Hand-over after my visit to a rental firm that hires out mini excavators for demolition and site clearance.

They want a hydraulic sorting grapple with endless rotation for excavators of 2 to 5 t. Expect 300 a year. Hirers drop it, sweep rubble with it and prise with one blade. They grease it when they remember.

**Work**
- Payload 400 kg.
- Opening at least 900 mm; width at most 500 mm, so that it works in a trench.
- At least 5 kN at each blade edge throughout the swing, and closed within 1.5 s.
- Rotation at 15 rpm or more, with at least 900 N·m to swing a jammed beam.
- Soil and grit up to 15 mm must fall out through the shells.

**Abuse**
- 18 kN on one blade that meets the work alone.
- 10 kN sideways along one blade when sweeping.
- A shell that is forced open must give way before it breaks, at 300 bar in the grip circuit.
- If a hose bursts, the load stays held.

**Fit**
- At most 300 kg, and 1,250 mm from the top of the mounting to the lowest blade point in any position, supply hoses apart.
- Their wedge coupler picks up two hooked cheeks, 20 mm thick and 270 mm over the outside. I have brought a template. Other machines in the fleet have other couplers, so their workshop must be able to exchange the mounting.
- The excavator gives two double-acting circuits: 250 bar and 20 L/min for grip, 140 bar and 10 L/min for rotation. Half-inch ISO 7241-A couplers. There is no electric supply at the boom.

**Upkeep**
- Worn cutting edges are replaced in the yard with hand tools.
- The gripping hydraulics must come out for repair without disturbing the rotation unit.
- Mud, rain and concrete dust all year.

# The design

The payload is the mild case: 400 kg is only 4 kN. What sizes the structure is 18 kN on one blade, 10 kN sideways, and whatever the cylinder can do when only one shell meets resistance.

**Turning without end, and still pushing**

A grapple hanging freely from a rotator would be light, but it swings away when the driver sweeps. The mounting must be stiff. With a blade at its lowest, in mid-swing, a horizontal load acts 0.74 m below the rotation bearing, so 18 kN makes 13.3 kN·m of tilt. A rotator on a 60 mm shaft would see about 630 MPa in bending. I choose a four-point slewing ring, 394 mm across. Its twelve inner M10 screws stand on a 290 mm circle, and the worst one is pulled by 4 × 13.3 kN·m / (12 × 0.29 m) = 15 kN, well below its preload.

The motor stands beside the rotation axis and drives the ring's internal teeth, 17 into 63, a ratio of 3.7. At 140 bar and 83 % efficiency, 160 cm³ gives 296 N·m, or 1.1 kN·m at the ring. At 10 L/min it turns the grapple at 17 rpm before leakage. The neighbouring sizes fail: 125 cm³ gives 860 N·m, and 200 cm³ gives 13.5 rpm. The pinion overhangs its bearing, so a double-row 3208 takes the tooth force and its moment. The motor shaft carries torque only. A crossover relief valve lets the drive slip at 170 bar.

The motor stays on the fixed head, so only the two grip lines cross the rotating joint. On the body it would need four oil ways. The swivel spindle floats on shoulder screws, because play in the slewing ring would otherwise load its seals and journal.

**One cylinder, two shells**

With a cylinder for each shell, oil goes to the easier side first and the shells close unevenly. They would need a linkage anyway. I use one cylinder between the right pivot and a lever on the left shell, and two links from that lever's pin down to levers on the right shell.

The pivots are 430 mm apart and the levers 78 mm long. The cylinder's arm about the left pivot is 46 mm open and 76 mm shut. An 80 mm bore at 250 bar pushes 126 kN. Shared equally between two blades 524 mm from their pivots, that makes 5.5 kN open and 9.1 kN shut, before friction. A 70 mm bore would give 4.2 kN open. The stroke is 75 mm, and 20 L/min covers it in 1.1 s.

If the right shell stalls alone when nearly shut, the links together pull 132 kN and its blade gets over 18 kN. The moment enters in the middle of the shell and must reach both side plates. An open rib twists easily, so I run a 70 × 8 mm tube across the shell. Half the moment each way, 4.9 kN·m over 43,500 mm³, is 113 MPa in shear, or 196 MPa equivalent, and about 240 MPa when the shell is forced at 300 bar, against 355 MPa yield. Levers and lugs ring the tube.

A double overcentre valve is bolted straight to the cylinder, and the rod side is fed from it by steel pipe. A burst hose therefore can't drop the load. The same valve relieves either chamber at 300 bar when a shell is forced. At that pressure the barrel, 80 inside and 95 outside, sees 176 MPa of hoop stress.

**Steel where the rubble is**

At 300 a year I build from laser-cut plate welded in jigs, with turned pins and bosses. Cast shells would be one material throughout; plate lets me put 450 HB wear steel where it rubs: 6 mm skin, 10 mm sides, 15 mm lips and blades. Levers, lugs, body and head are S355. Each skin has 24 slots 20 mm wide, so 15 mm grit passes.

Welding pulls the pivots out of line, so the pin holes are bored in line afterwards. The pins are 40 mm 42CrMo4 and run in case-hardened bushes with grease grooves. Plain bores would wear into welded parts that the firm can't easily replace.

The head is a box of 6 mm plate with a round bulge for the motor. The coupler bracket is a separate weldment on eight M16 screws. The worst of them is pulled by about 31 kN when 18 kN acts horizontally on a blade at its lowest. For another coupler, only the bracket changes.

**Hoses and the yard**

Four supply hoses leave one side of the head. The grip pair ends in plugs and the rotation pair in sockets, so the circuits can't be crossed. Inside, short hoses run from the ports to the motor and from the swivel to the cylinder, behind bolted covers.

Assembly starts with the body: spindle, connection block, slewing ring, then the head, screwed from below. Swivel housing, pinion and motor go in from above. The left shell is hung next; links and cylinder slide in from the right, and the right shell closes the row.

To remove the cylinder, the yard opens the shells and takes off both body covers. A 44 mm hole behind the rear one lines up with the rod pin, which is drawn by its M12 thread once its locking screw is out. With the grip hoses undone and the lower link pin and right main pin out as well, the right shell, links and cylinder leave to the right. The rotation unit stays untouched.

Each blade is held by five countersunk M12 screws on its centre line and is bevelled on both edges, so it can be turned round before it is replaced.

**Against the brief**

The model below doesn't yet have the changes that I ask for to the head, the grip, the pin joints and the body floor. They all hold up release, and so do my questions to the firm.

- Opening: met, 1,070 mm between blade edges and about 948 mm between the side plates' lower corners.
- Width: met, 450 mm. Height: met, 1,134 mm with a blade at its lowest, in mid-swing.
- Mass: I budgeted 230 kg, but adding up the pieces gives about 264 kg. Both are below 300 kg; to be weighed.
- Grip: missed on paper with the shells open. Of the 5.5 kN, greased pins with a friction coefficient of 0.1 take about a sixth, which leaves 4.6 kN. The bore or the levers must grow, within the 1.5 s for closing, and the stall loads be worked out anew; then to be tested.
- Closing: met, 1.1 s at full flow.
- Rotation: 17 rpm and 1.1 kN·m calculated; to be tested with line losses.
- Soil and grit: 15 mm grit passes the 20 mm slots, but mud may clog them, so to be tried with wet soil.
- Payload: 4 kN is far below the blade loads; to be proved by a lift.
- Drops: not shown. The firm must name a height, for which shells and head are then worked out and tested.
- 18 kN on one blade: not met on paper. With the shells open I estimate local peaks of 320 to 360 MPa in the head, which is at yield, and a blade at its lowest has more leverage. The 6 mm head walls must be thicker, at some cost in mass: by how much has to be worked out with a blade at its lowest, for this load and the sideways one, and then tested.
- 10 kN sideways: to be tested. With the shells open, my estimates are 187 MPa in a body side and 213 MPa in the head, which uses up my limit of 0.6 of yield; a blade at its lowest may exceed it, so the body sides have to be worked out there too. With the shells open the rotation slips long before that. Without friction, 160 cm³ at 170 bar makes 1.6 kN·m at the ring. Pushed backward, with friction helping, the drive holds about 1.6 kN·m / 0.83 = 1.9 kN·m, or 1.9 kN·m / 0.535 m = 3.6 kN, so one open blade can't sweep harder. I ask the firm whether it may slip there.
- Giving way at 300 bar: missed with the shells fully open, where the piston rests on the cylinder's base and can't yield. No cylinder can at the end of its stroke, so I ask the firm: may a fully open shell stand on that stop, if it is proved to bear the 18 kN there? Elsewhere the valve provides it, if the excavator's own port relief lets the oil away; to be tested.
- Holding after a hose burst: provided by the valve; to be tested.
- Coupler: the cheeks follow the template; to be tried on the firm's machine.
- Power and connections: met, two oil circuits, the specified couplers and no electrics.
- Upkeep: blades and cylinder come off as asked.
- Mud and dust: missed at the pin joints, elsewhere to be proved in service. The slewing ring is sealed, but the pin bushes rely on grease alone and will wear if it is forgotten. The pin joints need dust seals beside their bushes; the room for them has to be worked out, as it may cost bearing length in the 25 mm links.

Two weak spots remain. A boulder pressed against the body floor with 26 kN could pass yield at the end of a link slot, by my estimate at about 450 MPa. Two ribs help, but the links need those slots, so the 12 mm floor must be thicker or stiffened round their ends; how much has to be worked out. And rotation has no brake: the excavator's closed valve holds it, so it may creep on a slope. Unless the firm agrees to that, the drive needs a brake. I'd put strain gauges on the head walls, a body side, a hinge lug and the locking lever first.

design.py (build123d, millimetres) builds the pieces and their assembly, and ends with product, the parts list, where each made piece names the folder of its shop programs. Part 1 of 3:

FILE: design.py
"""Hydraulic sorting grapple with an endless rotator, for excavators of 2 to 5 t."""

import math

from build123d import *


# ---------------------------------------------------------------- skeleton
PIVOT_X = 215  # each shell pivot, from the middle
PIVOT_Z = 415
TIP_X, TIP_Z = 320, -415  # inner edge of an open blade, from its pivot
SHUT = math.degrees(math.atan2(TIP_X, -TIP_Z) + math.asin(PIVOT_X / math.hypot(TIP_X, TIP_Z)))  # swing until the blades meet
LEVER = 78  # pivot to link pin, on both shells
UPPER_ANGLE, LOWER_ANGLE = 150, 294  # levers of the open shells, from outward over the top
LEAD = 0.8  # lead-in chamfer of bores and shaft ends


def polar(radius, angle, about=(0, 0)):
    return about[0] + radius * math.cos(math.radians(angle)), about[1] + radius * math.sin(math.radians(angle))


def pattern(x, y):
    return [(-x, -y), (x, -y), (x, y), (-x, y)]


UPPER_PIN, LOWER_PIN = polar(LEVER, UPPER_ANGLE), polar(LEVER, LOWER_ANGLE)
RAM_RUN, LINK_RUN = 2 * PIVOT_X + UPPER_PIN[0], 2 * PIVOT_X + UPPER_PIN[0] + LOWER_PIN[0]
RAM_L, RAM_TILT = math.hypot(RAM_RUN, UPPER_PIN[1]), math.degrees(math.atan2(UPPER_PIN[1], RAM_RUN))
LINK_L, LINK_TILT = math.hypot(LINK_RUN, UPPER_PIN[1] - LOWER_PIN[1]), math.degrees(math.atan2(UPPER_PIN[1] - LOWER_PIN[1], LINK_RUN))
STROKE = math.hypot(*polar(LEVER, UPPER_ANGLE - SHUT, (2 * PIVOT_X, 0))) - RAM_L

# ---------------------------------------------------------------- threads: major diameter, pitch, tap drill
M6, M8, M10, M12, M16 = (6, 1, 5), (8, 1.25, 6.8), (10, 1.5, 8.5), (12, 1.75, 10.2), (16, 2, 14)
M10X1 = (10, 1, 9)  # grease nipples, DIN 71412
G38 = (16.66, 1.337, 15.25)  # oil ports, ISO 228 G 3/8
M18 = (18, 1.5, 16.5)  # hose and pipe ends, DIN 2353 12L
M24, M27, M30 = (24, 2, 22), (27, 2, 25), (30, 2, 28)
M84 = (84, 2, 82)
CLEAR = {8: 9, 10: 11, 12: 13.5, 16: 17.5}  # clearance holes
PORT_TAP, PORT_DRILL, OIL_D = 14.5, 18, 8  # depths of an oil port, and its oil way

# ---------------------------------------------------------------- shells: x outward and y up, from the pivot
SHELL_W = 450
BACK_AT, BACK_R = (136, -92), 174  # centre and outside of the rolled back
SKIN_T, SKIN_ANGLE = 6, 119
SIDE_T, SIDE_PROUD = 10, 6
SKIN_W = SHELL_W - 2 * SIDE_T
NOSE_R = 42  # upper end of a side plate
NOSE_AT = polar(BACK_R + SIDE_PROUD - NOSE_R, SKIN_ANGLE, BACK_AT)
TUBE_D, TUBE_WALL, TUBE_ANGLE, TUBE_VENT = 70, 8, 114, 4  # it carries the whole ram's moment when one shell is stalled
TUBE_AT = polar(BACK_R - SKIN_T - TUBE_D / 2, TUBE_ANGLE, BACK_AT)
THROAT, HEEL = (40, -193, -176), (266, -346, 7)  # hollow inner edge of a side plate, and its lower corner
SIDE_HOLES, SIDE_HOLE_D = [(268, -303), (266, -188), (216, -84), (129, -10)], 12
LIP_T, LIP_TOP, LIP_H = 15, -250, 132
LIP_X = TIP_X - LIP_T
BLADE_T, BLADE_H, BLADE_BEVEL = 15, 104, 9
BLADE_BOLTS, BLADE_SINK = [-180, -90, 0, 90, 180], 27
SKIN_MID = BACK_R - SKIN_T / 2
SKIN_ARC = SKIN_MID * math.radians(SKIN_ANGLE)
SKIN_L = SKIN_ARC + BACK_AT[1] - LIP_TOP
SLOT_L, SLOT_W, SLOT_PITCH, SLOT_FIRST = 65, 20, 91, 92  # along the skin from its upper edge
SLOT_COLUMNS, SLOT_ROWS = (-155, -60, 60, 155), 5
SLOTS = [(SLOT_FIRST + k * SLOT_PITCH, y) for y in SLOT_COLUMNS for k in range(SLOT_ROWS)] + [(SLOT_FIRST + (k + 0.5) * SLOT_PITCH, 0) for k in range(SLOT_ROWS - 1)]
LUG_T, LUG_Y, LUG_R = 20, 142, 38  # thickness, inner face, radius round the pivot
LEVER_T, LEVER_YS = 20, (33, 80)
LEVER_EYE = 35  # sized for the links' pull at a stall
SADDLE_R, SADDLE_PLAY = 54, 0.2  # where lugs and levers reach over the skin
SADDLE_RING, SADDLE_OPEN = 45, 75  # their ring round the tube, and the degrees that it leaves free under the skin
LEVER_WAIST = (108, -60, -40)

# ---------------------------------------------------------------- pins, bushes and links
PIN_D, PIN_PLAY = 40, 0.08
PIN_HEAD_D, PIN_HEAD_T, PIN_FLAT = 55, 8, 22
PIN_GRIP, PIN_THREAD, PIN_WASHER = 2 * (LUG_Y + LUG_T) + 1, 40, (31, 56, 4)
NIPPLE_TAP, NIPPLE_SINK, GREASE_D, GREASE_PAST = 8, (20, 12), 4, 4  # thread and recess of a nipple; a cross hole, and how far the way runs past it
STOP_L, STOP_W = 36, 14
KEEPER_T, KEEPER_L, KEEPER_W, KEEPER_EDGE = 6, 64, 22, 15
KEEPER_HOLES, KEEPER_ANGLE = [(KEEPER_EDGE + KEEPER_W / 2, y) for y in (-22, 22)], LOWER_ANGLE - 180  # from the link pin
FORK_Y = LEVER_YS[1] + LEVER_T
LINK_PIN_END, LINK_PIN_PLAY = 5, 0.2
LINK_PIN_Y = FORK_Y + KEEPER_T + LINK_PIN_END
LINK_PIN_L, ROD_PIN_L = LINK_PIN_Y + FORK_Y + 1, 2 * (FORK_Y + LINK_PIN_END)
LOCK_ANGLE, LOCK_SEAT, LOCK_SEAT_W, LOCK_TAP = 65, 50, 28, (18, 22)  # one screw holds the rod pin, and is reached through the body's open end
PULLER_TAP = (20, 24)  # M12 in the rod pin's rear end
BUSH_D, BUSH_PRESS, BUSH_LONG, BUSH_GROOVE, BUSH_GROOVE_DEEP = 46, 0.05, 40, 3.15, 0.5
BUSH_BORE = PIN_D + 0.04  # as ground; pressing the bush in takes up the extra
LINK_T, LINK_W, LINK_EYE, LINK_FLAT, LINK_BLEND, LINK_BLEND_X = 25, 26, 35, 15, 60, 77  # the flats beside each eye are to grip it by
LINK_Y = (LEVER_YS[0] + LEVER_T + LEVER_YS[1]) / 2
LINK_NIPPLE, LINK_PAD = (14, 42), (16, 6, 30)  # the nipple stands on a pad, so that its thread stays out of the eye: flat, corners and blend

# ---------------------------------------------------------------- body: heights from the pivots
BODY_Y, BODY_T, BODY_TOP_X, BODY_H, BODY_LOW = 127, 12, 166, 187, 40
BODY_R, BODY_BLEND = 45, 30  # the closed eye round each boss, behind the lugs
BODY_WINDOW, BODY_WINDOW_Z = (190, 134, 25), 75  # hand hole behind the cover
PIN_HOLE_AT, PIN_HOLE_D, PIN_HOLE_EAR = (-PIVOT_X - UPPER_PIN[0], UPPER_PIN[1]), 44, 30  # the rod pin comes out through the rear side, under an ear of the cover
BOSS_D, BOSS_Y = 65, FORK_Y + 1
COVER_T, PORT_T = 3, 4  # covers, and the head's port plate
BODY_COVER, BODY_COVER_Z = (290, 183, 22), 61
BODY_SCREWS = [(x, 82 + z) for x, z in pattern(115, 46)]
FLOOR_T, FLOOR_X, FLOOR_Y = 12, 180, 132
FLOOR_ENDS, FLOOR_NOTCH_Y, FLOOR_CORNER = (-135, 110), 114, 15  # notches for the levers, through which stones drop out
FLOOR_SLOT_X, FLOOR_SLOT_W = 54, 33  # room for each link
FLOOR_DRAIN = 12  # under the connection block's screws, for the key too
RIB_T, RIB_Y, RIB_H, RIB_FLAT, RIB_SHORT = 12, 30, 24, (-95, 70), 4  # two ribs under the floor, against which the load is pressed
DECK_T, DECK_X, DECK_Y, DECK_R = 15, 170, 132, 161  # top plate
SEAT_DEEP = 2  # the race seats are cut so deep, which leaves their pilots
RING_Z = PIVOT_Z + BODY_H + DECK_T - SEAT_DEEP

# ---------------------------------------------------------------- slewing ring and its drive
RING_R, RACE_H, RACE_STEP, RACE_IN, RACE_OUT, RACE_PILOT, RACE_SINK = 197, 36, 13, 162, 164, 132, 13
INNER_BOLTS = [polar(145, 15 + 30 * k) for k in range(12)]
OUTER_BOLTS = [polar(181, 30 * k) for k in range(12)]
ACCESS_HOLES, ACCESS_D = [p for p in OUTER_BOLTS if abs(p[0]) < DECK_X and abs(p[1]) < DECK_Y], 20
RING_NIPPLE = -78
RING_SEAL_FOOT, RING_SEAL_AT = (2.5, 3), (3, 4)  # depth and width of a lip seal's groove; its height over the foot and over the top of the inner race
BALL_D, BALL_PLAY, BALLS, BALL_R, BALL_Z = 12, 0.06, 60, (RACE_IN + RACE_OUT) / 2, (RACE_STEP + RACE_H) / 2
MODULE, PINION_TEETH, RING_TEETH, BACKLASH = 4, 17, 63, 0.3
MOTOR_X = -MODULE * (RING_TEETH - PINION_TEETH) / 2
PINION_Z, PINION_W, PINION_SHOULDER, PINION_L = RING_Z + 5, 33, 38, 73.5
PINION_TIP, PINION_COLLAR, PINION_SINK = MODULE * (PINION_TEETH + 2), 48, (34, 30)
PINION_ROOT, PINION_FILLET = PINION_TIP - 4.5 * MODULE, 2
BEARING_ID, BEARING_OD, BEARING_W, BEARING_LIP = 40, 80, 30.2, 72  # 3208; its two rows take the overhung pinion's moment, so the motor's shaft carries torque only
SHAFT_CLIP, BORE_CLIP = (37.5, 1.85, 1.75), (83.5, 2.65, 2.5)  # DIN 471 and 472: groove, its width, and the ring's
SPLINES, SHAFT_SPLINE, HUB_SPLINE, SHAFT_OUT = 6, (25.3, 21.5, 6.25), (25.4, 21.6, 6.35), 54  # SAE 6B, 1 inch: outside, root and width
SHAFT_SHOULDER, SHAFT_NECK, SHAFT_SPOOL = -10, 28.6, (40, 8, 35)  # the shoulder stays 1.5 clear of the pinion; the spool keeps the shaft in the motor
MOTOR_BOLTS, MOTOR_PILOT, MOTOR_FLANGE = [(0, -53.2), (0, 53.2)], 82.55, 14  # SAE A two-bolt flange
MOTOR_D, MOTOR_L, MOTOR_FACE, MOTOR_PORT_Z = 87, 148, 45, 40
CARRIER_D, CARRIER_W, CARRIER_T, CARRIER_SPIGOT, CARRIER_SPIGOT_L, CARRIER_RECESS = 145, 98, 28, 92, 22, 8  # bearing housing
CARRIER_BOLTS = pattern(34, 50)
RELIEF, RELIEF_SCREWS = (35, 80, 60), pattern(22, 20)

# ---------------------------------------------------------------- head: heights from the top of its base
BASE_T = 15
BASE_WINDOW, BASE_WINDOW_AT = (170, 76, 25), (30, 88)  # to grease and inspect the teeth
BASE_Z = RING_Z + RACE_STEP + RACE_H - SEAT_DEEP + BASE_T
WALL_T, WALL_H, WALL_OUT, WALL_BEND = 6, 175, 138, 15
GUARD_R, GUARD_ANGLE = 195, 51
WALL_END = math.sqrt((GUARD_R - WALL_T) ** 2 - WALL_OUT**2) - 0.2
HEAD_COVER, HEAD_COVER_Z = (196, 112, 12), 63
HEAD_SCREWS = [(x, HEAD_COVER_Z + z) for x, z in pattern(80, 40)]
PORT_Z, GALLERY_STEP = 58, 12
HEAD_WINDOW, PORT_WINDOW = (HEAD_COVER_Z, 136, 92, 20), (PORT_Z, 158, 58, 28)  # height of the middle, and sizes
MOTOR_LINES = [(-62, PORT_Z), (62, PORT_Z)]
GRIP_LINES = [(-20, PORT_Z + GALLERY_STEP), (20, PORT_Z - GALLERY_STEP)]
BULKHEAD_HOLE, ADAPTER_HOLE = 19, 31
WELD_NUT, WELD_NUT_HOLE = (17, 8, 1.1), 12.5  # DIN 929 M10, behind the wall: flats, height and pilot
FLANGE_T, FLANGE_X, FLANGE_Y, FLANGE_CUT = 12, 200, 207, 44
FLANGE_BOLTS = [(x, y) for y in (-178, 178) for x in (-135, -45, 45, 135)]
FLANGE_OPENING = (186, 129, 15)  # radius, half width, corners
BRACKET_T = 12
BRACKET_Z = BASE_Z + WALL_H + FLANGE_T
CHEEK_T, CHEEK_Y = 20, 135
CHEEK_TABS, TAB_L, TAB_H, TAB_PLAY = (-95, 75), 60, 8, 0.4
CHEEK = [(-188, 0, 0), (170, 0, 0), (159, 98, 47), (140, 130, 10), (140, 95, -24), (145, 84, -19), (147, 125, -60), (18, 43, 90),
         (-38, 88, 20), (-85, 83, -19), (-125, 106, 14), (-173, 102, 8), (-185, 88, 5), (-155, 68, -20), (-188, 19, 4)]  # hook, hump and jaw of a wedge coupler

# ---------------------------------------------------------------- swivel
SPINDLE_D, SPINDLE_PLAY, SPINDLE_Z = 55, 0.1, RING_Z + SEAT_DEEP
SPINDLE_FLANGE, SPINDLE_FOOT_D, SPINDLE_DROP = (98, 9.7), 60, 17
SHOULDER_D, SHOULDER_L, SPINDLE_FLOAT = 10, 10, 0.75  # the spindle floats on four shoulder screws, so the slewing ring's play can't bind it
SPINDLE_BOLTS = [polar(40, 45 + 90 * k) for k in range(4)]
SPINDLE_WAY_D, SPINDLE_WAY_Y, SPINDLE_WAY_PAST, SPINDLE_CLEAR = 13, 14, 5, 58
SPINDLE_WAIST = (53, 9, 15)  # the cross holes end below the journal, so the seals slide over them unhurt: floor, its width, and the width over the ramps
SWIVEL_X, SWIVEL_HALF, SWIVEL_H, SWIVEL_WAY = 58, 40, 95, 45
SWIVEL_BOLTS = [(-29, -29), (46, 0), (-29, 29)]
GALLERY_D, GALLERY_W = 63, 10
SWIVEL_SEALS, SWIVEL_SEAL_D, SWIVEL_SEAL_W = [PORT_Z + 2 * GALLERY_STEP * k for k in (-1, 0, 1)], 66, 4.15
SPINDLE_L = BASE_Z - SPINDLE_Z + SWIVEL_H - 2
BLOCK, BLOCK_BOLTS, BLOCK_SINK, BLOCK_PORT_Z = (65, 80, 32), [(-19, 0), (19, 0)], (18, 11), -17
BLOCK_RING, BLOCK_RING_SEAT, BLOCK_WAY, BLOCK_TAP = (15, 2), (19, 1.5), (10, 22), (17, 21)
PILOT_PLAY, SPIGOT_PLAY = 0.2, 0.05

# ---------------------------------------------------------------- cylinder: z from the base pin, x up
BORE, BARREL_D, ROD_D, SLIDE_PLAY = 80, 95, 45, 0.08
EYE_R, EYE_W, EYE_NIPPLE = 35, 2 * (LEVER_YS[0] - 1), 105
EYE_FACE, EYE_TAP, EYE_LOCK, STUB_L = 60, (29, 32), 47, 26  # the rod's eye is screwed up to a shoulder, and locked by a set screw
CAP_AT, CAP_BLEND, CAP_CHEEKS, CAP_RECESS, CAP_RECESS_D = 56, 25, 65, 60, 46
BARREL_AT, SOCKET_D, SOCKET_L, WELD_GAP, WELD_BEVEL = 98, 82, 8, 2, 4  # a V through the whole wall, backed by the base's spigot
VALVE_FLAT, VALVE_AT, VALVE, VALVE_PORT_X, VALVE_WAY_Y, CARTRIDGE_L = 40, 68, (42, 76, 42), 64, 8, 30
VALVE_BOLTS = [(y, VALVE_AT + z) for y, z in pattern(19, 12)]
BARREL_L, BARREL_THREAD, ROD_PORT_AT = 190, 24, 236
COLLAR_D, COLLAR_AT = 100, 116  # the tube keeps its full wall under the port and round the gland's thread
PORT_BOSS, PORT_BOSS_SEAT = (28, 17), BARREL_D / 2
PISTON_AT, PISTON_L, PISTON_D, PISTON_BORE = BARREL_AT + SOCKET_L, 44, 79.4, 25
PISTON_SEAL, GUIDE_RING, GUIDE_RINGS = (64.5, 6.3), (77, 9.7), (4, 30.3)  # groove floor and width
ROD_THREAD, ROD_RING, ROD_RING_GROOVE = 32, (21, 2.5), (21.1, 6.1)
BACK_UP_T = 1.4  # PTFE rings behind the O-rings
ROD_L = RAM_L - EYE_FACE - PISTON_AT
GLAND_AT, GLAND_L, GLAND_NOSE, GLAND_HEAD, GLAND_D = 230, 70, (70, 12), 12, 102
GLAND_RING, GLAND_RING_GROOVE, GLAND_RING_AT = (74, 3.5), (74.4, 6.2), 16
GLAND_THREAD = (35, 53)
ROD_SEALS, ROD_SEAL, WIPER_AT, WIPER = (30, 46), (55, 8), 61, (53, 5, 48)
GLAND_HOLES, GLAND_HOLE = [polar(37, 90 * k + 45) for k in range(4)], (6, 7)  # for a pin spanner
GLAND_LOCKS = [polar(45.5, 15), polar(45.5, 195)]  # set screws that bite into the barrel's end
PIPE_D, PIPE_WALL, PIPE_R, PIPE_ANGLE, PIPE_LEG = 12, 2, 30, 22, 24

# ---------------------------------------------------------------- fittings and hoses
FITTING_AF, STUD_L, CONE_L, CONE_DEEP, HEX_L = 22, 12, 11, 7, 10
MOUTH = HEX_L + CONE_L  # of a straight fitting, from its seat
ELBOW_RISE, ELBOW_OUT, BULKHEAD_IN = 22, 24, 30
BONDED_SEAL = (17.28, 19.63, 23.8, 2.03)  # G 3/8: inside of the lip, inside and outside of the steel ring, thickness
ADAPTER_AF, ADAPTER_NECK, ADAPTER_AT = 25, 14.6, SWIVEL_X + BONDED_SEAL[3]
ADAPTER_L = WALL_OUT + PORT_T + MOUTH - ADAPTER_AT
HOSE_D, HOSE_BORE, FERRULE_D, FERRULE_IN, FERRULE_END = 16, 8, 21, 16, 42
BLOCK_ELBOW, VALVE_ELBOW = 260, 40  # the way the grip hoses leave the block, from x over the top, and their slope to the cylinder
COUPLER_L, PLUG_L = 84, 70
HOSE_X = WALL_OUT + PORT_T + MOUTH
TIE_X, TIE = -150, [(-126, 322), (-73, 299), (-3, 279), (11, 263), (-3, 247), (-46, 241), (-96, 244), (-112, 268), (-134, 282), (-141, 302)]  # round the hoses and the front jaw
# Each supply hose, from the head's base: its port, the points it runs through, and its coupler's place and slope.
HOSES = [(MOTOR_LINES[0], [(330, -64, 54), (440, -72, 68), (526, -84, 126), (560, -94, 228), (534, -98, 320), (442, -99, 388), (330, -99, 411), (210, -99, 406), (95, -99, 379), (-15, -99, 335), (-105, -98, 288), (-170, -95, 245)], (-246, -92, 162), 54),
         (GRIP_LINES[0], [(330, -26, 64), (440, -40, 76), (536, -58, 132), (576, -70, 230), (552, -80, 328), (456, -90, 406), (334, -96, 434), (210, -98, 429), (90, -98, 400), (-22, -96, 353), (-110, -84, 306), (-175, -66, 266)], (-272, -52, 192), 37),
         (GRIP_LINES[1], [(330, 14, 44), (450, -2, 56), (548, -22, 116), (586, -38, 226), (560, -52, 328), (464, -64, 398), (340, -72, 424), (215, -76, 418), (95, -76, 388), (-15, -72, 342), (-100, -60, 290), (-165, -42, 246)], (-246, -28, 172), 46),
         (MOTOR_LINES[1], [(330, 54, 54), (455, 34, 64), (556, 8, 122), (596, -14, 228), (572, -32, 332), (474, -48, 408), (345, -58, 440), (215, -62, 432), (90, -58, 400), (-20, -44, 346), (-105, -20, 292), (-168, 4, 250)], (-250, 20, 180), 44)]


# ================================================================ sketches
def outline(*corners):
    """A face whose edge runs counter-clockwise round circles (x, y, r): r > 0 is a round corner, r < 0 a hollow one, 0 a sharp one."""
    pairs = list(zip(corners, corners[1:] + corners[:1]))
    ways = [math.degrees(math.atan2(b[1] - a[1], b[0] - a[0]) - math.asin(max(-1, min(1, (b[2] - a[2]) / math.dist(a[:2], b[:2]))))) for a, b in pairs]
    with BuildSketch() as face:
        with BuildLine():
            for k, (a, b) in enumerate(pairs):
                turn = (ways[k] - ways[k - 1]) % 360 if a[2] > 0 else -((ways[k - 1] - ways[k]) % 360)
                if a[2]:
                    ThreePointArc(*(polar(a[2], ways[k - 1] + turn * share - 90, a) for share in (0, 0.5, 1)))
                start, end = polar(a[2], ways[k] - 90, a), polar(b[2], ways[k] - 90, b)
                if math.dist(start, end) > 1e-4:
                    Line(start, end)
        make_face()
    return face.sketch


def section(*points):
    """Half the section of a turned piece, from (diameter, z) points."""
    with BuildSketch(Plane.XZ) as half:
        Polygon(*((d / 2, z) for d, z in points), align=None)
    return half.sketch


def groove(d, z, width, to):
    """A groove from z on, between its floor d and another diameter."""
    return section((d, z), (to, z), (to, z + width), (d, z + width))


def spigot(bore, length):
    """The outside of a spigot that hangs from z = 0 into this bore."""
    d = bore - SPIGOT_PLAY
    return [(d - 2 * LEAD, -length), (d, LEAD - length), (d, 0)]


def hexagon(across, z=0):
    with BuildSketch(Plane.XY.offset(z)) as face:
        RegularPolygon(across / 2, 6, major_radius=False)
    return face.sketch


def gear(teeth, inner, outer, thickness):
    """Involute teeth of 20 degrees between two radii, the first along x, so thick on the pitch circle."""
    pitch = MODULE * teeth / 2
    base = pitch * math.cos(math.radians(20))
    involute = lambda r: math.tan(math.acos(base / r)) - math.acos(base / r)
    half = lambda r: math.degrees(thickness / 2 / pitch + involute(pitch) - involute(max(r, base)))
    foot = max(base, inner)
    radii = [foot + (outer - foot) * (k / 5) ** 1.5 for k in range(6)]
    with BuildSketch() as face:
        with BuildLine():
            for k in range(teeth):
                at, step = 360 * k / teeth, 360 / teeth
                for side in (-1, 1):
                    Spline(*(polar(r, at + side * half(r)) for r in radii))
                    if inner < foot:
                        Line(polar(inner, at + side * half(foot)), polar(foot, at + side * half(foot)))
                ThreePointArc(polar(outer, at - half(outer)), polar(outer, at), polar(outer, at + half(outer)))
                ThreePointArc(polar(inner, at + half(foot)), polar(inner, at + step / 2), polar(inner, at + step - half(foot)))
        make_face()
    return face.sketch


def spline(outside, root, width):
    """A straight-sided spline, the first tooth along x."""
    with BuildSketch() as face:
        with PolarLocations(outside / 2, SPLINES):
            Rectangle(outside / 2, width)
        Circle(outside / 2, mode=Mode.INTERSECT)
        Circle(root / 2)
    return face.sketch


def facing(at, way):
    """A place on a face, z pointing out of it."""
    return Plane(origin=at, z_dir=way).location


def drilling(*steps, point=False):
    """A stepped hole down from z = 0, from (diameter, depth) steps; it may end in the point of a 140 degree drill."""
    with BuildPart() as hole:
        for d, depth in steps:
            Cylinder(d / 2, depth, align=(Align.CENTER, Align.CENTER, Align.MAX))
        if point:
            revolve(section((0, -depth), (d, -depth), (0, -depth - d / 2 * math.tan(math.radians(20)))), Axis.Z)
    return hole.part


def oil_port(depth):
    return drilling((G38[0], PORT_TAP), (G38[2], PORT_DRILL), (OIL_D, depth))


def grease_way(depth):
    """From a nipple's seat to a cross hole so deep."""
    return drilling((M10X1[0], NIPPLE_TAP), (M10X1[2], depth + GREASE_PAST))


def bore_line(d, length):
    return [(d + 2 * LEAD, 0), (d, LEAD), (d, length - LEAD), (d + 2 * LEAD, length)]


def ring_line(d, length, edge=1):
    return [(d - 2 * edge, 0), (d, edge), (d, length - edge), (d - 2 * edge, length)]


def bore(d, length):
    """A through bore from z = 0 with a lead-in at each end."""
    with BuildPart() as hole:
        revolve(section((0, 0), *bore_line(d, length), (0, length)), Axis.Z)
    return hole.part


def radial_seat(at, radius, angle, z):
    return facing((*polar(radius, angle, at), z), (*polar(1, angle), 0))


# ================================================================ bracket and head
def flange_outline():
    x, y, cut = FLANGE_X, FLANGE_Y, FLANGE_CUT
    return outline(*((sx * (x - a), sy * (y - b), 0) for sx, sy in pattern(1, 1) for a, b in [(0, cut), (cut, 0)][::sx * sy]))


def make_cheek():
    with BuildPart() as cheek:
        with BuildSketch():
            add(outline(*CHEEK))
            with Locations(*((x, -TAB_H / 2) for x in CHEEK_TABS)):
                Rectangle(TAB_L, TAB_H)
        extrude(amount=CHEEK_T)
    return cheek.part


def make_bracket_plate():
    with BuildPart() as plate:
        with BuildSketch():
            add(flange_outline())
            with Locations(*FLANGE_BOLTS):
                Circle(CLEAR[16] / 2, mode=Mode.SUBTRACT)
            with Locations(*((x, side * (CHEEK_Y - CHEEK_T / 2)) for x in CHEEK_TABS for side in (-1, 1))):
                Rectangle(TAB_L + 2 * TAB_PLAY, CHEEK_T + 2 * TAB_PLAY, mode=Mode.SUBTRACT)
        extrude(amount=BRACKET_T)
    return plate.part


def make_top_flange():
    radius, half, corner = FLANGE_OPENING
    with BuildPart() as flange:
        with BuildSketch() as opening:  # motor and swivel go in through here
            with Locations((half, 0)):
                Rectangle(radius + 2 * half, 2 * half, align=(Align.MAX, Align.CENTER))
            Circle(radius, mode=Mode.INTERSECT)
            fillet(opening.vertices().filter_by(lambda v: abs(v.Y) > 1), corner)
        with BuildSketch() as plate:
            add(flange_outline())
            add(opening.sketch, mode=Mode.SUBTRACT)
            with Locations(*FLANGE_BOLTS):
                Circle(CLEAR[16] / 2, mode=Mode.SUBTRACT)
        extrude(plate.sketch, amount=FLANGE_T)
    return flange.part


def head_wall(side):
    centre = WALL_OUT - WALL_T - WALL_BEND
    with BuildPart() as wall:  # two halves that meet behind the port plate, as a U so deep would strike the brake's ram
        with BuildSketch():
            for inset, mode in ((0, Mode.ADD), (WALL_T, Mode.SUBTRACT)):
                add(outline((-WALL_END, inset - WALL_OUT, 0), (centre, -centre, WALL_BEND + WALL_T - inset), (WALL_OUT - inset, 0, 0), (-WALL_END, 0, 0)), mode=mode)
        extrude(amount=WALL_H)
        for plane, window in ((Plane.XZ, HEAD_WINDOW), (Plane.YZ, PORT_WINDOW)):
            with BuildSketch(plane):
                with Locations((0, window[0])):
                    RectangleRounded(*window[1:])
                with Locations(*HEAD_SCREWS):
                    Circle(WELD_NUT_HOLE / 2)
            extrude(amount=WALL_OUT, mode=Mode.SUBTRACT)
        if side > 0:
            mirror(about=Plane.XZ, mode=Mode.REPLACE)
    return wall.part


def make_front_wall():
    return head_wall(-1)


def make_rear_wall():
    return head_wall(1)


def make_motor_guard():
    with BuildPart() as guard:
        with BuildSketch(Plane.XZ.rotated((0, 0, 180 - GUARD_ANGLE))):
            with Locations((GUARD_R, 0)):
                Rectangle(WALL_T, WALL_H, align=(Align.MAX, Align.MIN))
        revolve(axis=Axis.Z, revolution_arc=2 * GUARD_ANGLE)
    return guard.part


def make_head_base():
    pilot = 2 * RACE_OUT - PILOT_PLAY
    with BuildPart() as base:
        revolve(section((SPINDLE_CLEAR, 0), (pilot, 0), (pilot, SEAT_DEEP), (2 * RING_R, SEAT_DEEP), (2 * RING_R, BASE_T), (SPINDLE_CLEAR, BASE_T)), Axis.Z)
        with Locations((MOTOR_X, 0)):
            add(bore(CARRIER_SPIGOT, BASE_T), mode=Mode.SUBTRACT)
            with Locations(*CARRIER_BOLTS):
                Hole(M10[0] / 2)
        with Locations(*OUTER_BOLTS):
            Hole(M12[0] / 2)
        with Locations(*SWIVEL_BOLTS):
            Hole(M8[0] / 2)
        with BuildSketch():
            with Locations(*((BASE_WINDOW_AT[0], side * BASE_WINDOW_AT[1]) for side in (-1, 1))):
                RectangleRounded(*BASE_WINDOW)
        extrude(amount=BASE_T, mode=Mode.SUBTRACT)
    return base.part


def make_head_cover(thickness=COVER_T):
    with BuildPart() as cover:
        with BuildSketch():
            with Locations((0, HEAD_COVER_Z)):
                RectangleRounded(*HEAD_COVER)
            with Locations(*HEAD_SCREWS):
                Circle(CLEAR[10] / 2, mode=Mode.SUBTRACT)
        extrude(amount=thickness)
    return cover.part


def make_port_plate():
    with BuildPart() as plate:
        add(make_head_cover(PORT_T))
        with Locations(*MOTOR_LINES):
            Hole(BULKHEAD_HOLE / 2)
        with Locations(*GRIP_LINES):
            Hole(ADAPTER_HOLE / 2)
    return plate.part


# ================================================================ rotation drive
CARRIER_OUTSIDE = [*spigot(CARRIER_SPIGOT, CARRIER_SPIGOT_L), (CARRIER_D, 0), (CARRIER_D, CARRIER_T - 0.5), (CARRIER_D - 1, CARRIER_T)]
CARRIER_SEAT = PINION_Z + PINION_SHOULDER - BASE_Z
CARRIER_INSIDE = [(MOTOR_PILOT + 2 * LEAD, CARRIER_T), (MOTOR_PILOT, CARRIER_T - LEAD), (MOTOR_PILOT, CARRIER_T - CARRIER_RECESS), (BEARING_OD + 2 * LEAD, CARRIER_T - CARRIER_RECESS),
                  (BEARING_OD, CARRIER_T - CARRIER_RECESS - LEAD), (BEARING_OD, CARRIER_SEAT), (BEARING_LIP, CARRIER_SEAT), (BEARING_LIP, -CARRIER_SPIGOT_L)]
CARRIER_GROOVE = (BORE_CLIP[0], CARRIER_SEAT + BEARING_W, BORE_CLIP[1])


def make_bearing_housing():
    with BuildPart() as housing:
        revolve(section(*CARRIER_OUTSIDE, *CARRIER_INSIDE), Axis.Z)
        revolve(groove(*CARRIER_GROOVE, 0), Axis.Z, mode=Mode.SUBTRACT)
        Box(CARRIER_W, CARRIER_D + 2, 4 * CARRIER_T, mode=Mode.INTERSECT)
        with Locations(*MOTOR_BOLTS):
            Hole(M12[0] / 2)
        with Locations(*CARRIER_BOLTS):
            Hole(CLEAR[10] / 2)
    return housing.part


PINION_OUTSIDE = [(PINION_COLLAR, PINION_W), (PINION_COLLAR, PINION_SHOULDER), (BEARING_ID + 0.01, PINION_SHOULDER), (BEARING_ID + 0.01, PINION_L - LEAD), (BEARING_ID + 0.01 - 2 * LEAD, PINION_L)]
PINION_INSIDE = [(PINION_SINK[0], 0), PINION_SINK, (HUB_SPLINE[1], PINION_SINK[1]), (HUB_SPLINE[1], PINION_L - LEAD), (HUB_SPLINE[1] + 2 * LEAD, PINION_L)]
PINION_GROOVE = (SHAFT_CLIP[0], PINION_SHOULDER + BEARING_W, SHAFT_CLIP[1])


def make_pinion():
    with BuildPart() as pinion:
        with BuildSketch() as wheel:
            add(gear(PINION_TEETH, PINION_ROOT / 2, PINION_TIP / 2, math.pi * MODULE / 2 - BACKLASH))
            fillet(wheel.vertices().filter_by(lambda v: math.hypot(v.X, v.Y) < PINION_ROOT / 2 + 0.01), PINION_FILLET)
        extrude(amount=PINION_W)
        revolve(section((0, PINION_W), *PINION_OUTSIDE, (0, PINION_L)), Axis.Z)
        revolve(groove(*PINION_GROOVE, PINION_COLLAR), Axis.Z, mode=Mode.SUBTRACT)
        revolve(section((0, 0), *PINION_INSIDE, (0, PINION_L)), Axis.Z, mode=Mode.SUBTRACT)
        extrude(spline(*HUB_SPLINE), amount=PINION_L, mode=Mode.SUBTRACT)
    return pinion.part


def raceway(z):
    with BuildSketch(Plane.XZ) as track:
        with Locations((BALL_R, z)):
            Circle((BALL_D + BALL_PLAY) / 2)
    return track.sketch


def make_ball_cage():
    with BuildPart() as cage:
        revolve(groove(2 * BALL_R - 1.2, -8, 16, 2 * BALL_R + 1.2), Axis.Z)
        with PolarLocations(BALL_R, BALLS, 180 / BALLS):
            Sphere(BALL_D / 2, rotation=(0, 90, 0))
    return cage.part


def make_outer_race():
    with BuildPart() as race:
        revolve(section((2 * RACE_OUT, 0), (2 * RING_R - 2, 0), (2 * RING_R, 1), (2 * RING_R, RACE_H - 1), (2 * RING_R - 2, RACE_H), (2 * RACE_OUT + 1, RACE_H), (2 * RACE_OUT, RACE_H - 0.5)), Axis.Z)
        revolve(raceway(BALL_Z - RACE_STEP), Axis.Z, mode=Mode.SUBTRACT)
        revolve(groove(2 * (RACE_OUT + RING_SEAL_FOOT[0]), RACE_H - RACE_STEP + RING_SEAL_AT[1], RING_SEAL_FOOT[1], 0), Axis.Z, mode=Mode.SUBTRACT)
        with Locations(*(facing((*p, 0), (0, 0, -1)) for p in OUTER_BOLTS)):
            add(drilling((20, RACE_SINK), (CLEAR[12], RACE_H)), mode=Mode.SUBTRACT)
        with Locations(radial_seat((0, 0), RING_R, RING_NIPPLE, RACE_H / 2)):
            add(drilling((M10X1[0], NIPPLE_TAP), (GREASE_D, RING_R - RACE_OUT + 1)), mode=Mode.SUBTRACT)
    return race.part


def make_inner_race():
    pitch = MODULE * RING_TEETH / 2
    with BuildPart() as race:
        revolve(section((2 * RACE_PILOT + 1, 0), (2 * RACE_IN, 0), (2 * RACE_IN, RACE_H), (pitch, RACE_H), (pitch, 5), (2 * RACE_PILOT, 5), (2 * RACE_PILOT, 0.5)), Axis.Z)
        revolve(raceway(BALL_Z), Axis.Z, mode=Mode.SUBTRACT)
        revolve(groove(2 * (RACE_IN - RING_SEAL_FOOT[0]), RING_SEAL_AT[0], RING_SEAL_FOOT[1], 2 * RACE_OUT), Axis.Z, mode=Mode.SUBTRACT)
        extrude(gear(RING_TEETH, pitch - 0.8 * MODULE, pitch + 1.25 * MODULE, math.pi * MODULE / 2 + BACKLASH), amount=RACE_H, mode=Mode.SUBTRACT)
        with Locations(*((*p, RACE_H) for p in INNER_BOLTS)):
            add(drilling((17.5, RACE_SINK), (CLEAR[10], RACE_H)), mode=Mode.SUBTRACT)
    return race.part


def make_lower_ring_seal():
    d, z, lip = 2 * RACE_IN, RING_SEAL_AT[0], RACE_STEP + 1
    floor, top = d - 2 * RING_SEAL_FOOT[0], z + RING_SEAL_FOOT[1]
    with BuildPart() as seal:  # its foot lies in the inner race; its lip, drawn free, runs under the outer one
        revolve(section((floor, z), (d + 10, z), (d + 10, top), (d + 6, top + 1), (d + 13, lip - 1), (d + 12, lip), (d + 9, lip), (d, top + 1), (d, top), (floor, top)), Axis.Z)
    return seal.part


def make_upper_ring_seal():
    d, z = 2 * RACE_OUT, RING_SEAL_AT[1]
    floor, top = d + 2 * RING_SEAL_FOOT[0], z + RING_SEAL_FOOT[1]
    with BuildPart() as seal:  # its foot lies in the outer race; its lip, drawn free, runs on top of the inner one
        revolve(section((d - 13, 0), (d - 12, -0.8), (d - 9, -0.8), (d, z - 1), (d, z), (floor, z), (floor, top), (d - 9, top), (d - 9, z), (d - 6, z - 0.5)), Axis.Z)
    return seal.part


def make_motor_housing():
    with BuildPart() as motor:
        extrude(outline((*MOTOR_BOLTS[0], 13), (0, 0, 47), (*MOTOR_BOLTS[1], 13), (0, 0, 47)), amount=MOTOR_FLANGE)
        revolve(section((0, -6.4), (MOTOR_PILOT - 1.05, -6.4), (MOTOR_PILOT - 0.05, -5.9), (MOTOR_PILOT - 0.05, 0), (78, 0), (78, 78), (MOTOR_D, 84), (MOTOR_D, 100), (MOTOR_D - 2, 101), (MOTOR_D, 102),
                        (MOTOR_D, 124), (MOTOR_D - 2, 125), (MOTOR_D, 126), (MOTOR_D, MOTOR_L - 10), (MOTOR_D - 6, MOTOR_L - 7), (0, MOTOR_L - 7)), Axis.Z)
        with Locations((-MOTOR_FACE, 0, MOTOR_PORT_Z + 4)):
            Box(MOTOR_FACE, 64, RELIEF[2], align=(Align.MIN, Align.CENTER, Align.CENTER))
        with BuildSketch(Plane.XY.offset(MOTOR_L - 7)):  # the bolts of the end cover
            with PolarLocations(31, 7):
                RegularPolygon(6.5, 6, major_radius=False)
        extrude(amount=7)
        with Locations(*MOTOR_BOLTS):
            Hole(CLEAR[12] / 2)
        with Locations(facing((0, 0, SHAFT_SHOULDER), (0, 0, -1))):
            add(drilling((SHAFT_NECK + 0.1, SHAFT_SPOOL[1] - SHAFT_SHOULDER)), mode=Mode.SUBTRACT)
        revolve(groove(0, SHAFT_SPOOL[1] - 0.05, SHAFT_SPOOL[2] + 0.1, SHAFT_SPOOL[0] + 0.1), Axis.Z, mode=Mode.SUBTRACT)
        with Locations(*(facing((-MOTOR_FACE, y, MOTOR_PORT_Z + 4 + z), (-1, 0, 0)) for y, z in RELIEF_SCREWS)):
            add(drilling((M8[0], 14)), mode=Mode.SUBTRACT)
        with Locations(*(facing((-MOTOR_FACE, y, MOTOR_PORT_Z), (-1, 0, 0)) for y in (-18, 18))):
            add(drilling((OIL_D, 20)), mode=Mode.SUBTRACT)
    return motor.part


def make_motor_shaft():
    outside = SHAFT_SPLINE[0]
    with BuildPart() as shaft:
        extrude(spline(*SHAFT_SPLINE), amount=-SHAFT_OUT)
        revolve(section((0, -SHAFT_OUT), (outside - 4, -SHAFT_OUT), (outside + 2, 3 - SHAFT_OUT), (outside + 2, 0), (0, 0)), Axis.Z, mode=Mode.INTERSECT)
        revolve(groove(0, SHAFT_SHOULDER, SHAFT_SPOOL[1] - SHAFT_SHOULDER, SHAFT_NECK), Axis.Z)
        revolve(groove(0, *SHAFT_SPOOL[1:], SHAFT_SPOOL[0]), Axis.Z)
    return shaft.part


def make_bearing_ring(inside, outside):
    with BuildPart() as ring:
        revolve(section((inside, 0), (outside, 0), (outside, BEARING_W), (inside, BEARING_W)), Axis.Z)
        chamfer(ring.edges().filter_by(GeomType.CIRCLE), 0.5)
    return ring.part


def make_shaft_circlip():
    inner, lug, back, hole, wide, gap = SHAFT_CLIP[0] / 2, 6, 4.4, 2.5, 5, 5
    across = (gap + wide) / 2
    with BuildPart() as ring:
        with BuildSketch() as flat:
            with Locations((0, 0.2 * back)):
                Circle(inner + 0.8 * back)  # off centre: the ring thins towards its lugs
            with Locations((-across, -0.6 * inner), (across, -0.6 * inner)):
                Rectangle(wide, inner + lug, align=(Align.CENTER, Align.MAX))
            Circle(inner + lug, mode=Mode.INTERSECT)
            Circle(inner, mode=Mode.SUBTRACT)
            Rectangle(gap, inner + 2 * lug, align=(Align.CENTER, Align.MAX), mode=Mode.SUBTRACT)
            fillet(flat.vertices(), 0.15 * back)
            with Locations(*((side * across, -math.sqrt((inner + lug - hole) ** 2 - across**2)) for side in (-1, 1))):
                Circle(hole / 2, mode=Mode.SUBTRACT)
        extrude(amount=SHAFT_CLIP[2])
    return ring.part


def make_bore_circlip():
    outer, lug, back, hole, gap = BORE_CLIP[0] / 2, 8.5, 7, 3, 10
    with BuildPart() as ring:
        with BuildSketch():
            Circle(outer)
            with Locations((0, -0.2 * back)):
                Circle(outer - 0.8 * back, mode=Mode.SUBTRACT)
            with Locations((0, lug / 2 - outer + 0.5)):
                RectangleRounded(gap + 4 * hole, lug, 1.2)
            Circle(outer, mode=Mode.INTERSECT)
            Rectangle(gap, 2 * outer, align=(Align.CENTER, Align.MAX), mode=Mode.SUBTRACT)
            with Locations(*((side * (gap / 2 + hole), lug - hole + 0.5 - outer) for side in (-1, 1))):
                Circle(hole / 2, mode=Mode.SUBTRACT)
        extrude(amount=BORE_CLIP[2])
    return ring.part


def make_relief_valve():
    deep, wide, high = RELIEF
    with BuildPart() as valve:  # its flange face lies at x = 0, its ports at z = 0
        with Locations((-deep / 2, 0, 6)):
            Box(deep, wide, high)
        with BuildSketch(Plane.XY.offset(6 + high / 2)):  # the two cartridges
            with Locations((-deep / 2, -20), (-deep / 2, 20)):
                RegularPolygon(11, 6, major_radius=False)
        extrude(amount=24)
        with Locations(*(facing((-deep, y, 4 + z), (-1, 0, 0)) for y, z in RELIEF_SCREWS)):
            add(drilling((CLEAR[8], deep)), mode=Mode.SUBTRACT)
        for side in (-1, 1):
            with Locations(facing((-deep / 2, side * wide / 2, 0), (0, side, 0))):
                add(oil_port(28), mode=Mode.SUBTRACT)
            with Locations(facing((0, side * 18, 0), (1, 0, 0))):
                add(drilling((OIL_D - 1, deep / 2)), mode=Mode.SUBTRACT)
    return valve.part


# ================================================================ swivel
SPINDLE_FOOT = [(SPINDLE_FOOT_D - 2 * LEAD, -SPINDLE_DROP), (SPINDLE_FOOT_D, LEAD - SPINDLE_DROP), (SPINDLE_FOOT_D, 0), (SPINDLE_FLANGE[0], 0), SPINDLE_FLANGE]
SPINDLE_HOLE = SHOULDER_D + 2 * SPINDLE_FLOAT
SPINDLE_JOURNAL = [(SPINDLE_D - SPINDLE_PLAY, SPINDLE_FLANGE[1]), (SPINDLE_D - SPINDLE_PLAY, SPINDLE_L - 4), (SPINDLE_D - SPINDLE_PLAY - 3, SPINDLE_L)]
SPINDLE_PORTS = [(math.copysign(1, y), BASE_Z - SPINDLE_Z + z) for y, z in GRIP_LINES]  # side and height of each cross hole
SPINDLE_WAISTS = [[(d, z + way * width / 2) for way in (-1, 1) for d, width in [SPINDLE_WAIST[:2], (SPINDLE_D - SPINDLE_PLAY, SPINDLE_WAIST[2])][::way]] for _, z in SPINDLE_PORTS]


def make_swivel_spindle():
    drop = SPINDLE_DROP
    with BuildPart() as spindle:
        revolve(section((0, -drop), *SPINDLE_FOOT, *SPINDLE_JOURNAL, (0, SPINDLE_L)), Axis.Z)
        for waist in SPINDLE_WAISTS:
            revolve(section(*waist), Axis.Z, mode=Mode.SUBTRACT)
        with Locations(*SPINDLE_BOLTS):
            Hole(SPINDLE_HOLE / 2)
        with Locations(*(facing((*p, -drop), (0, 0, -1)) for p in BLOCK_BOLTS)):
            add(drilling((M10[0], BLOCK_TAP[0]), (M10[2], BLOCK_TAP[1])), mode=Mode.SUBTRACT)
        for side, z in SPINDLE_PORTS:
            with Locations(facing((0, side * SPINDLE_WAY_Y, -drop), (0, 0, -1))):
                add(drilling((SPINDLE_WAY_D, drop + z + SPINDLE_WAY_PAST), point=True), mode=Mode.SUBTRACT)
            with Locations(facing((0, side * SPINDLE_D / 2, z), (0, side, 0))):
                add(drilling((OIL_D, SPINDLE_D / 2 - SPINDLE_WAY_Y)), mode=Mode.SUBTRACT)
    return spindle.part


SWIVEL_GROOVES = [(GALLERY_D, z - GALLERY_W / 2, GALLERY_W) for _, z in GRIP_LINES] + [(SWIVEL_SEAL_D, z - SWIVEL_SEAL_W / 2, SWIVEL_SEAL_W) for z in SWIVEL_SEALS]


def swivel_outline():
    with BuildSketch() as face:
        with Locations((SWIVEL_X, 0)):
            Rectangle(SWIVEL_X + SWIVEL_HALF, 2 * SWIVEL_HALF, align=(Align.MAX, Align.CENTER))
        with Locations(*SWIVEL_BOLTS):
            Circle(CLEAR[8] / 2, mode=Mode.SUBTRACT)
    return face.sketch


def make_swivel_housing():
    with BuildPart() as housing:
        extrude(swivel_outline(), amount=SWIVEL_H)
        add(bore(SPINDLE_D, SWIVEL_H), mode=Mode.SUBTRACT)
        for sizes in SWIVEL_GROOVES:
            revolve(groove(*sizes, 0), Axis.Z, mode=Mode.SUBTRACT)
        with Locations(*(facing((SWIVEL_X, y, z), (1, 0, 0)) for y, z in GRIP_LINES)):
            add(oil_port(SWIVEL_WAY), mode=Mode.SUBTRACT)
    return housing.part


def make_swivel_cover():
    with BuildPart() as cover:
        with BuildSketch() as face:
            add(swivel_outline())
            fillet(face.vertices().filter_by(lambda v: abs(v.Y) > SWIVEL_HALF - 1), 3)
            Circle(2.5, mode=Mode.SUBTRACT)  # vent, and tell-tale of a worn seal
        extrude(amount=COVER_T)
    return cover.part


def make_connection_block():
    with BuildPart() as block:
        Box(*BLOCK, align=(Align.CENTER, Align.CENTER, Align.MAX))
        with Locations(*(facing((*p, -BLOCK[2]), (0, 0, -1)) for p in BLOCK_BOLTS)):
            add(drilling(BLOCK_SINK, (CLEAR[10], BLOCK[2])), mode=Mode.SUBTRACT)
        for side in (-1, 1):
            with Locations((0, side * SPINDLE_WAY_Y, 0)):
                add(drilling(BLOCK_RING_SEAT, BLOCK_WAY), mode=Mode.SUBTRACT)
            with Locations(facing((0, side * BLOCK[1] / 2, BLOCK_PORT_Z), (0, side, 0))):
                add(oil_port(BLOCK[1] / 2 - SPINDLE_WAY_Y), mode=Mode.SUBTRACT)
    return block.part


def cone_end(z):
    """The inside of a 12L end whose mouth lies at z: the 24 degree cone and the pipe's seat."""
    return [(14.3, z), (PIPE_D + 0.1, z - 5), (PIPE_D + 0.1, z - CONE_DEEP), (OIL_D, z - CONE_DEEP)]


ADAPTER_STUD = [(G38[0] - 2, -STUD_L), (G38[0], 1 - STUD_L), (G38[0], -2.65), (ADAPTER_NECK, -2.65), (ADAPTER_NECK, 0)]
ADAPTER_CONE = [(15.7, ADAPTER_L - CONE_L - 3), (15.7, ADAPTER_L - CONE_L), (M18[0], ADAPTER_L - CONE_L), (M18[0], ADAPTER_L - 1), (M18[0] - 2, ADAPTER_L)]


def make_port_adapter():
    with BuildPart() as adapter:
        extrude(hexagon(ADAPTER_AF), amount=ADAPTER_CONE[0][1])
        revolve(section(*ADAPTER_STUD, *ADAPTER_CONE, (0, ADAPTER_L), (0, -STUD_L)), Axis.Z)
        revolve(section((0, ADAPTER_L), *cone_end(ADAPTER_L), (OIL_D, -STUD_L), (0, -STUD_L)), Axis.Z, mode=Mode.SUBTRACT)
    return adapter.part


# ================================================================ body
def make_body_top():
    with BuildPart() as top:
        with BuildSketch():
            RectangleRounded(2 * DECK_X, 2 * DECK_Y, 5)
            Circle(DECK_R)
        extrude(amount=DECK_T - SEAT_DEEP)
        Cylinder(RACE_PILOT - PILOT_PLAY / 2, DECK_T, align=(Align.CENTER, Align.CENTER, Align.MIN))
        Hole(SPINDLE_FOOT_D / 2 + 2 * SPINDLE_FLOAT)
        with Locations(*INNER_BOLTS):
            Hole(M10[0] / 2)
        with Locations(*SPINDLE_BOLTS):
            Hole(M8[0] / 2)
        with BuildSketch():  # notches that reach the outer race's screws
            with Locations(*((x + math.copysign(ACCESS_D / 2, x), y) for x, y in ACCESS_HOLES)):
                SlotCenterToCenter(ACCESS_D, ACCESS_D)
        extrude(amount=DECK_T, mode=Mode.SUBTRACT)
    return top.part


def make_body_side():
    blend_z = BODY_LOW + BODY_BLEND
    blend_x = PIVOT_X - math.sqrt((BODY_R + BODY_BLEND) ** 2 - blend_z**2)
    with BuildPart() as side:
        with BuildSketch():
            add(outline((-PIVOT_X, 0, BODY_R), (-blend_x, -blend_z, -BODY_BLEND), (blend_x, -blend_z, -BODY_BLEND), (PIVOT_X, 0, BODY_R), (BODY_TOP_X, BODY_H, 0), (-BODY_TOP_X, BODY_H, 0)))
            with Locations((-PIVOT_X, 0), (PIVOT_X, 0)):
                Circle(BOSS_D / 2 + SADDLE_PLAY, mode=Mode.SUBTRACT)
            with Locations((0, BODY_WINDOW_Z)):
                RectangleRounded(*BODY_WINDOW, mode=Mode.SUBTRACT)
            with Locations(*BODY_SCREWS):
                Circle(M10[0] / 2, mode=Mode.SUBTRACT)
        extrude(amount=BODY_T)
    return side.part


def make_rear_side():
    with BuildPart() as side:
        add(make_body_side())
        with Locations(PIN_HOLE_AT):
            Hole(PIN_HOLE_D / 2)
    return side.part

def make_body_floor():
    with BuildPart() as floor:
        with BuildSketch() as face:
            Rectangle(2 * FLOOR_X, 2 * FLOOR_Y)
            with Locations(*((x + math.copysign(FLOOR_X / 2, x), 0) for x in FLOOR_ENDS)):
                RectangleRounded(FLOOR_X, 2 * FLOOR_NOTCH_Y, FLOOR_CORNER, mode=Mode.SUBTRACT)
            with Locations((FLOOR_SLOT_X, -LINK_Y), (FLOOR_SLOT_X, LINK_Y)):
                SlotOverall(FLOOR_X, FLOOR_SLOT_W, align=(Align.MIN, Align.CENTER), mode=Mode.SUBTRACT)
            fillet(face.vertices().filter_by(lambda v: abs(v.X) > FLOOR_X - 1 or (abs(v.X - FLOOR_ENDS[1]) < 1 and abs(v.Y) < LINK_Y + FLOOR_SLOT_W / 2 + 1)), 8)
            with Locations(*BLOCK_BOLTS):
                Circle(FLOOR_DRAIN / 2, mode=Mode.SUBTRACT)
        extrude(amount=FLOOR_T)
    return floor.part


def make_belly_rib():
    with BuildPart() as rib:
        extrude(outline((FLOOR_ENDS[0] + RIB_SHORT, 0, 0), *((x, -RIB_H, 0) for x in RIB_FLAT), (FLOOR_ENDS[1] - RIB_SHORT, 0, 0)), amount=RIB_T, dir=(0, 0, 1))
    return rib.part


def make_pivot_boss():
    with BuildPart() as boss:
        revolve(section(*ring_line(BOSS_D, BUSH_LONG), *bore_line(BUSH_D, BUSH_LONG)[::-1]), Axis.Z)
    return boss.part


def make_body_cover():
    with BuildPart() as cover:
        with BuildSketch() as face:
            with Locations((0, BODY_COVER_Z)):
                Rectangle(*BODY_COVER[:2])
            fillet(face.vertices().group_by(Axis.Y)[-1], BODY_COVER[2])
            fillet(face.vertices().group_by(Axis.Y)[0], 6)
            with Locations(*BODY_SCREWS):
                Circle(CLEAR[10] / 2, mode=Mode.SUBTRACT)
        extrude(amount=COVER_T)
    return cover.part


def make_rear_cover():
    with BuildPart() as cover:
        add(make_body_cover())
        with BuildSketch():
            with Locations(PIN_HOLE_AT):
                Circle(PIN_HOLE_EAR)
            with Locations(*BODY_SCREWS):
                Circle(CLEAR[10] / 2, mode=Mode.SUBTRACT)
        extrude(amount=COVER_T)
    return cover.part


# ================================================================ shells
def on_skin(along, out=0):
    """The point so far along the skin from its upper edge, and so far outside its middle."""
    if along < SKIN_ARC:
        return polar(SKIN_MID + out, math.degrees((SKIN_ARC - along) / SKIN_MID), BACK_AT)
    return BACK_AT[0] + SKIN_MID + out, BACK_AT[1] + SKIN_ARC - along


def skin_strip(start, end, thickness):
    """The skin's section between two lengths."""
    knee = max(start, min(end, SKIN_ARC))
    with BuildSketch() as strip:
        with BuildLine():
            for out in (-thickness / 2, thickness / 2):
                if knee > start:
                    ThreePointArc(*(on_skin(s, out) for s in (start, (start + knee) / 2, knee)))
                if end > knee:
                    Line(on_skin(knee, out), on_skin(end, out))
            for s in (start, end):
                Line(on_skin(s, -thickness / 2), on_skin(s, thickness / 2))
        make_face()
    return strip.sketch


def make_skin():
    run = (SLOT_L - SLOT_W) / 2
    with BuildPart() as skin:
        extrude(skin_strip(0, SKIN_L, SKIN_T), amount=SKIN_W / 2, both=True)
        for along, z in SLOTS:
            extrude(Pos(0, 0, z) * skin_strip(along - run, along + run, 2 * SKIN_T), amount=SLOT_W / 2, both=True, mode=Mode.SUBTRACT)
        with Locations(*(facing((*on_skin(s), z), Vector(on_skin(s, 1)) - Vector(on_skin(s))) for along, z in SLOTS for s in (along - run, along + run))):
            Cylinder(SLOT_W / 2, 2 * SKIN_T, mode=Mode.SUBTRACT)
    return skin.part


def make_shell_side():
    back = BACK_R + SIDE_PROUD
    with BuildPart() as side:
        with BuildSketch():
            add(outline(HEEL, (LIP_X, LIP_TOP - LIP_H + 6, 0), (LIP_X, LIP_TOP, 0), (BACK_AT[0] + back, LIP_TOP, 0), (*BACK_AT, back), (*NOSE_AT, NOSE_R), THROAT))
            with Locations(*SIDE_HOLES):
                Circle(SIDE_HOLE_D / 2, mode=Mode.SUBTRACT)
        extrude(amount=SIDE_T)
    return side.part


def make_cross_tube():
    with BuildPart() as tube:
        with BuildSketch():
            Circle(TUBE_D / 2)
            Circle(TUBE_D / 2 - TUBE_WALL, mode=Mode.SUBTRACT)
        extrude(amount=SKIN_W / 2, both=True)
        with Locations(facing((0, -TUBE_D / 2, 0), (0, -1, 0))):  # vent for welding
            add(drilling((TUBE_VENT, TUBE_D / 2)), mode=Mode.SUBTRACT)
    return tube.part


BLADE_ROW = TIP_Z + BLADE_H / 2


def make_lip():
    with BuildPart() as lip:  # the row of bolts lies along x
        with BuildSketch():
            with Locations((0, LIP_TOP - BLADE_ROW)):
                Rectangle(SHELL_W, LIP_H, align=(Align.CENTER, Align.MAX))
            with Locations(*((x, 0) for x in BLADE_BOLTS)):
                Circle(CLEAR[12] / 2, mode=Mode.SUBTRACT)
        extrude(amount=LIP_T)
    return lip.part


def make_blade():
    with BuildPart() as blade:  # bevelled on both edges, so that it can be turned round
        Box(SHELL_W, BLADE_H, BLADE_T, align=(Align.CENTER, Align.CENTER, Align.MIN))
        chamfer(blade.edges().filter_by(Axis.X).group_by(Axis.Z)[-1], BLADE_BEVEL)
        with Locations(*((x, 0, BLADE_T) for x in BLADE_BOLTS)):
            CounterSinkHole(CLEAR[12] / 2, BLADE_SINK / 2, counter_sink_angle=90)
    return blade.part


def saddle(before, after=()):
    """The outline of a lug or lever: its own corners before and after the saddle, which rings the tube and reaches over the skin."""
    with BuildSketch() as face:
        add(outline(*before, (*TUBE_AT, SADDLE_RING), (*NOSE_AT, SADDLE_R), *after))
        with BuildSketch(mode=Mode.SUBTRACT):
            Polygon(TUBE_AT, polar(BACK_R, TUBE_ANGLE - SADDLE_OPEN, TUBE_AT), polar(2 * BACK_R, SKIN_ANGLE, BACK_AT), NOSE_AT, align=None)
            with Locations(BACK_AT):
                Circle(BACK_R + SADDLE_PLAY, mode=Mode.INTERSECT)
        with Locations(TUBE_AT):
            Circle(TUBE_D / 2 + SADDLE_PLAY, mode=Mode.SUBTRACT)
    return face.sketch


def bored_plate(face, thickness, *pins):
    with BuildPart() as plate:
        extrude(face, amount=thickness)
        with Locations((0, 0), *pins):
            add(bore(PIN_D, thickness), mode=Mode.SUBTRACT)
    return plate.part


def make_hinge_lug():
    return bored_plate(saddle([(0, 0, LUG_R)]), LUG_T)


def make_upper_lever():
    return bored_plate(saddle([(0, 0, LUG_R)], [(*UPPER_PIN, LUG_R)]), LEVER_T, UPPER_PIN)


LOCK_AT = polar(LOCK_SEAT, LOCK_ANGLE, UPPER_PIN)


def make_locking_lever():
    seat = [(*polar(LOCK_SEAT_W / 2, LOCK_ANGLE + turn, LOCK_AT), 0) for turn in (-90, 90)]
    with BuildPart() as lever:  # the front one of the upper levers, with a seat for the rod pin's screw
        add(bored_plate(saddle([(0, 0, LUG_R)], [*seat, (*UPPER_PIN, LUG_R)]), LEVER_T, UPPER_PIN))
        with Locations(radial_seat(UPPER_PIN, LOCK_SEAT, LOCK_ANGLE, LEVER_T / 2)):
            add(drilling((CLEAR[10], LOCK_SEAT)), mode=Mode.SUBTRACT)
    return lever.part


KEEPER_TAPS = [polar(y, KEEPER_ANGLE + 90, polar(x, KEEPER_ANGLE, LOWER_PIN)) for x, y in KEEPER_HOLES]


def make_lower_lever():
    with BuildPart() as lever:  # the four are alike, so either end takes the keeper
        add(bored_plate(saddle([(0, 0, LUG_R), (*LOWER_PIN, LEVER_EYE), LEVER_WAIST]), LEVER_T, LOWER_PIN))
        with Locations(*KEEPER_TAPS):
            Hole(M8[0] / 2)
    return lever.part


# ================================================================ pins, bushes and links
JOURNAL, PIN_END = PIN_D - PIN_PLAY, PIN_GRIP + PIN_THREAD
PIN_HEAD = [(PIN_HEAD_D - 3, -PIN_HEAD_T), (PIN_HEAD_D, 1.5 - PIN_HEAD_T), (PIN_HEAD_D, 0)]
PIN_SHANK = [(JOURNAL, 0), (JOURNAL, PIN_GRIP - 2), (JOURNAL - 2, PIN_GRIP), (M30[0], PIN_GRIP), (M30[0], PIN_END - 1.5), (M30[0] - 3, PIN_END)]
# A greased pin has a nipple in each end: the way that it faces, its seat, and the cross hole that it feeds under a bush.
PIN_FEEDS = [(way, seat, LUG_Y + LUG_T + way * (BOSS_Y + BUSH_LONG / 2)) for way, seat in ((-1, -PIN_HEAD_T), (1, PIN_END))]
LINK_PIN_FEEDS = [(way, end - way * NIPPLE_SINK[1], LINK_PIN_Y + way * LINK_Y) for way, end in ((-1, 0), (1, LINK_PIN_L))]
LINK_PIN_OUTSIDE, ROD_PIN_OUTSIDE = ring_line(JOURNAL, LINK_PIN_L, 1.5), ring_line(JOURNAL, ROD_PIN_L, 1.5)
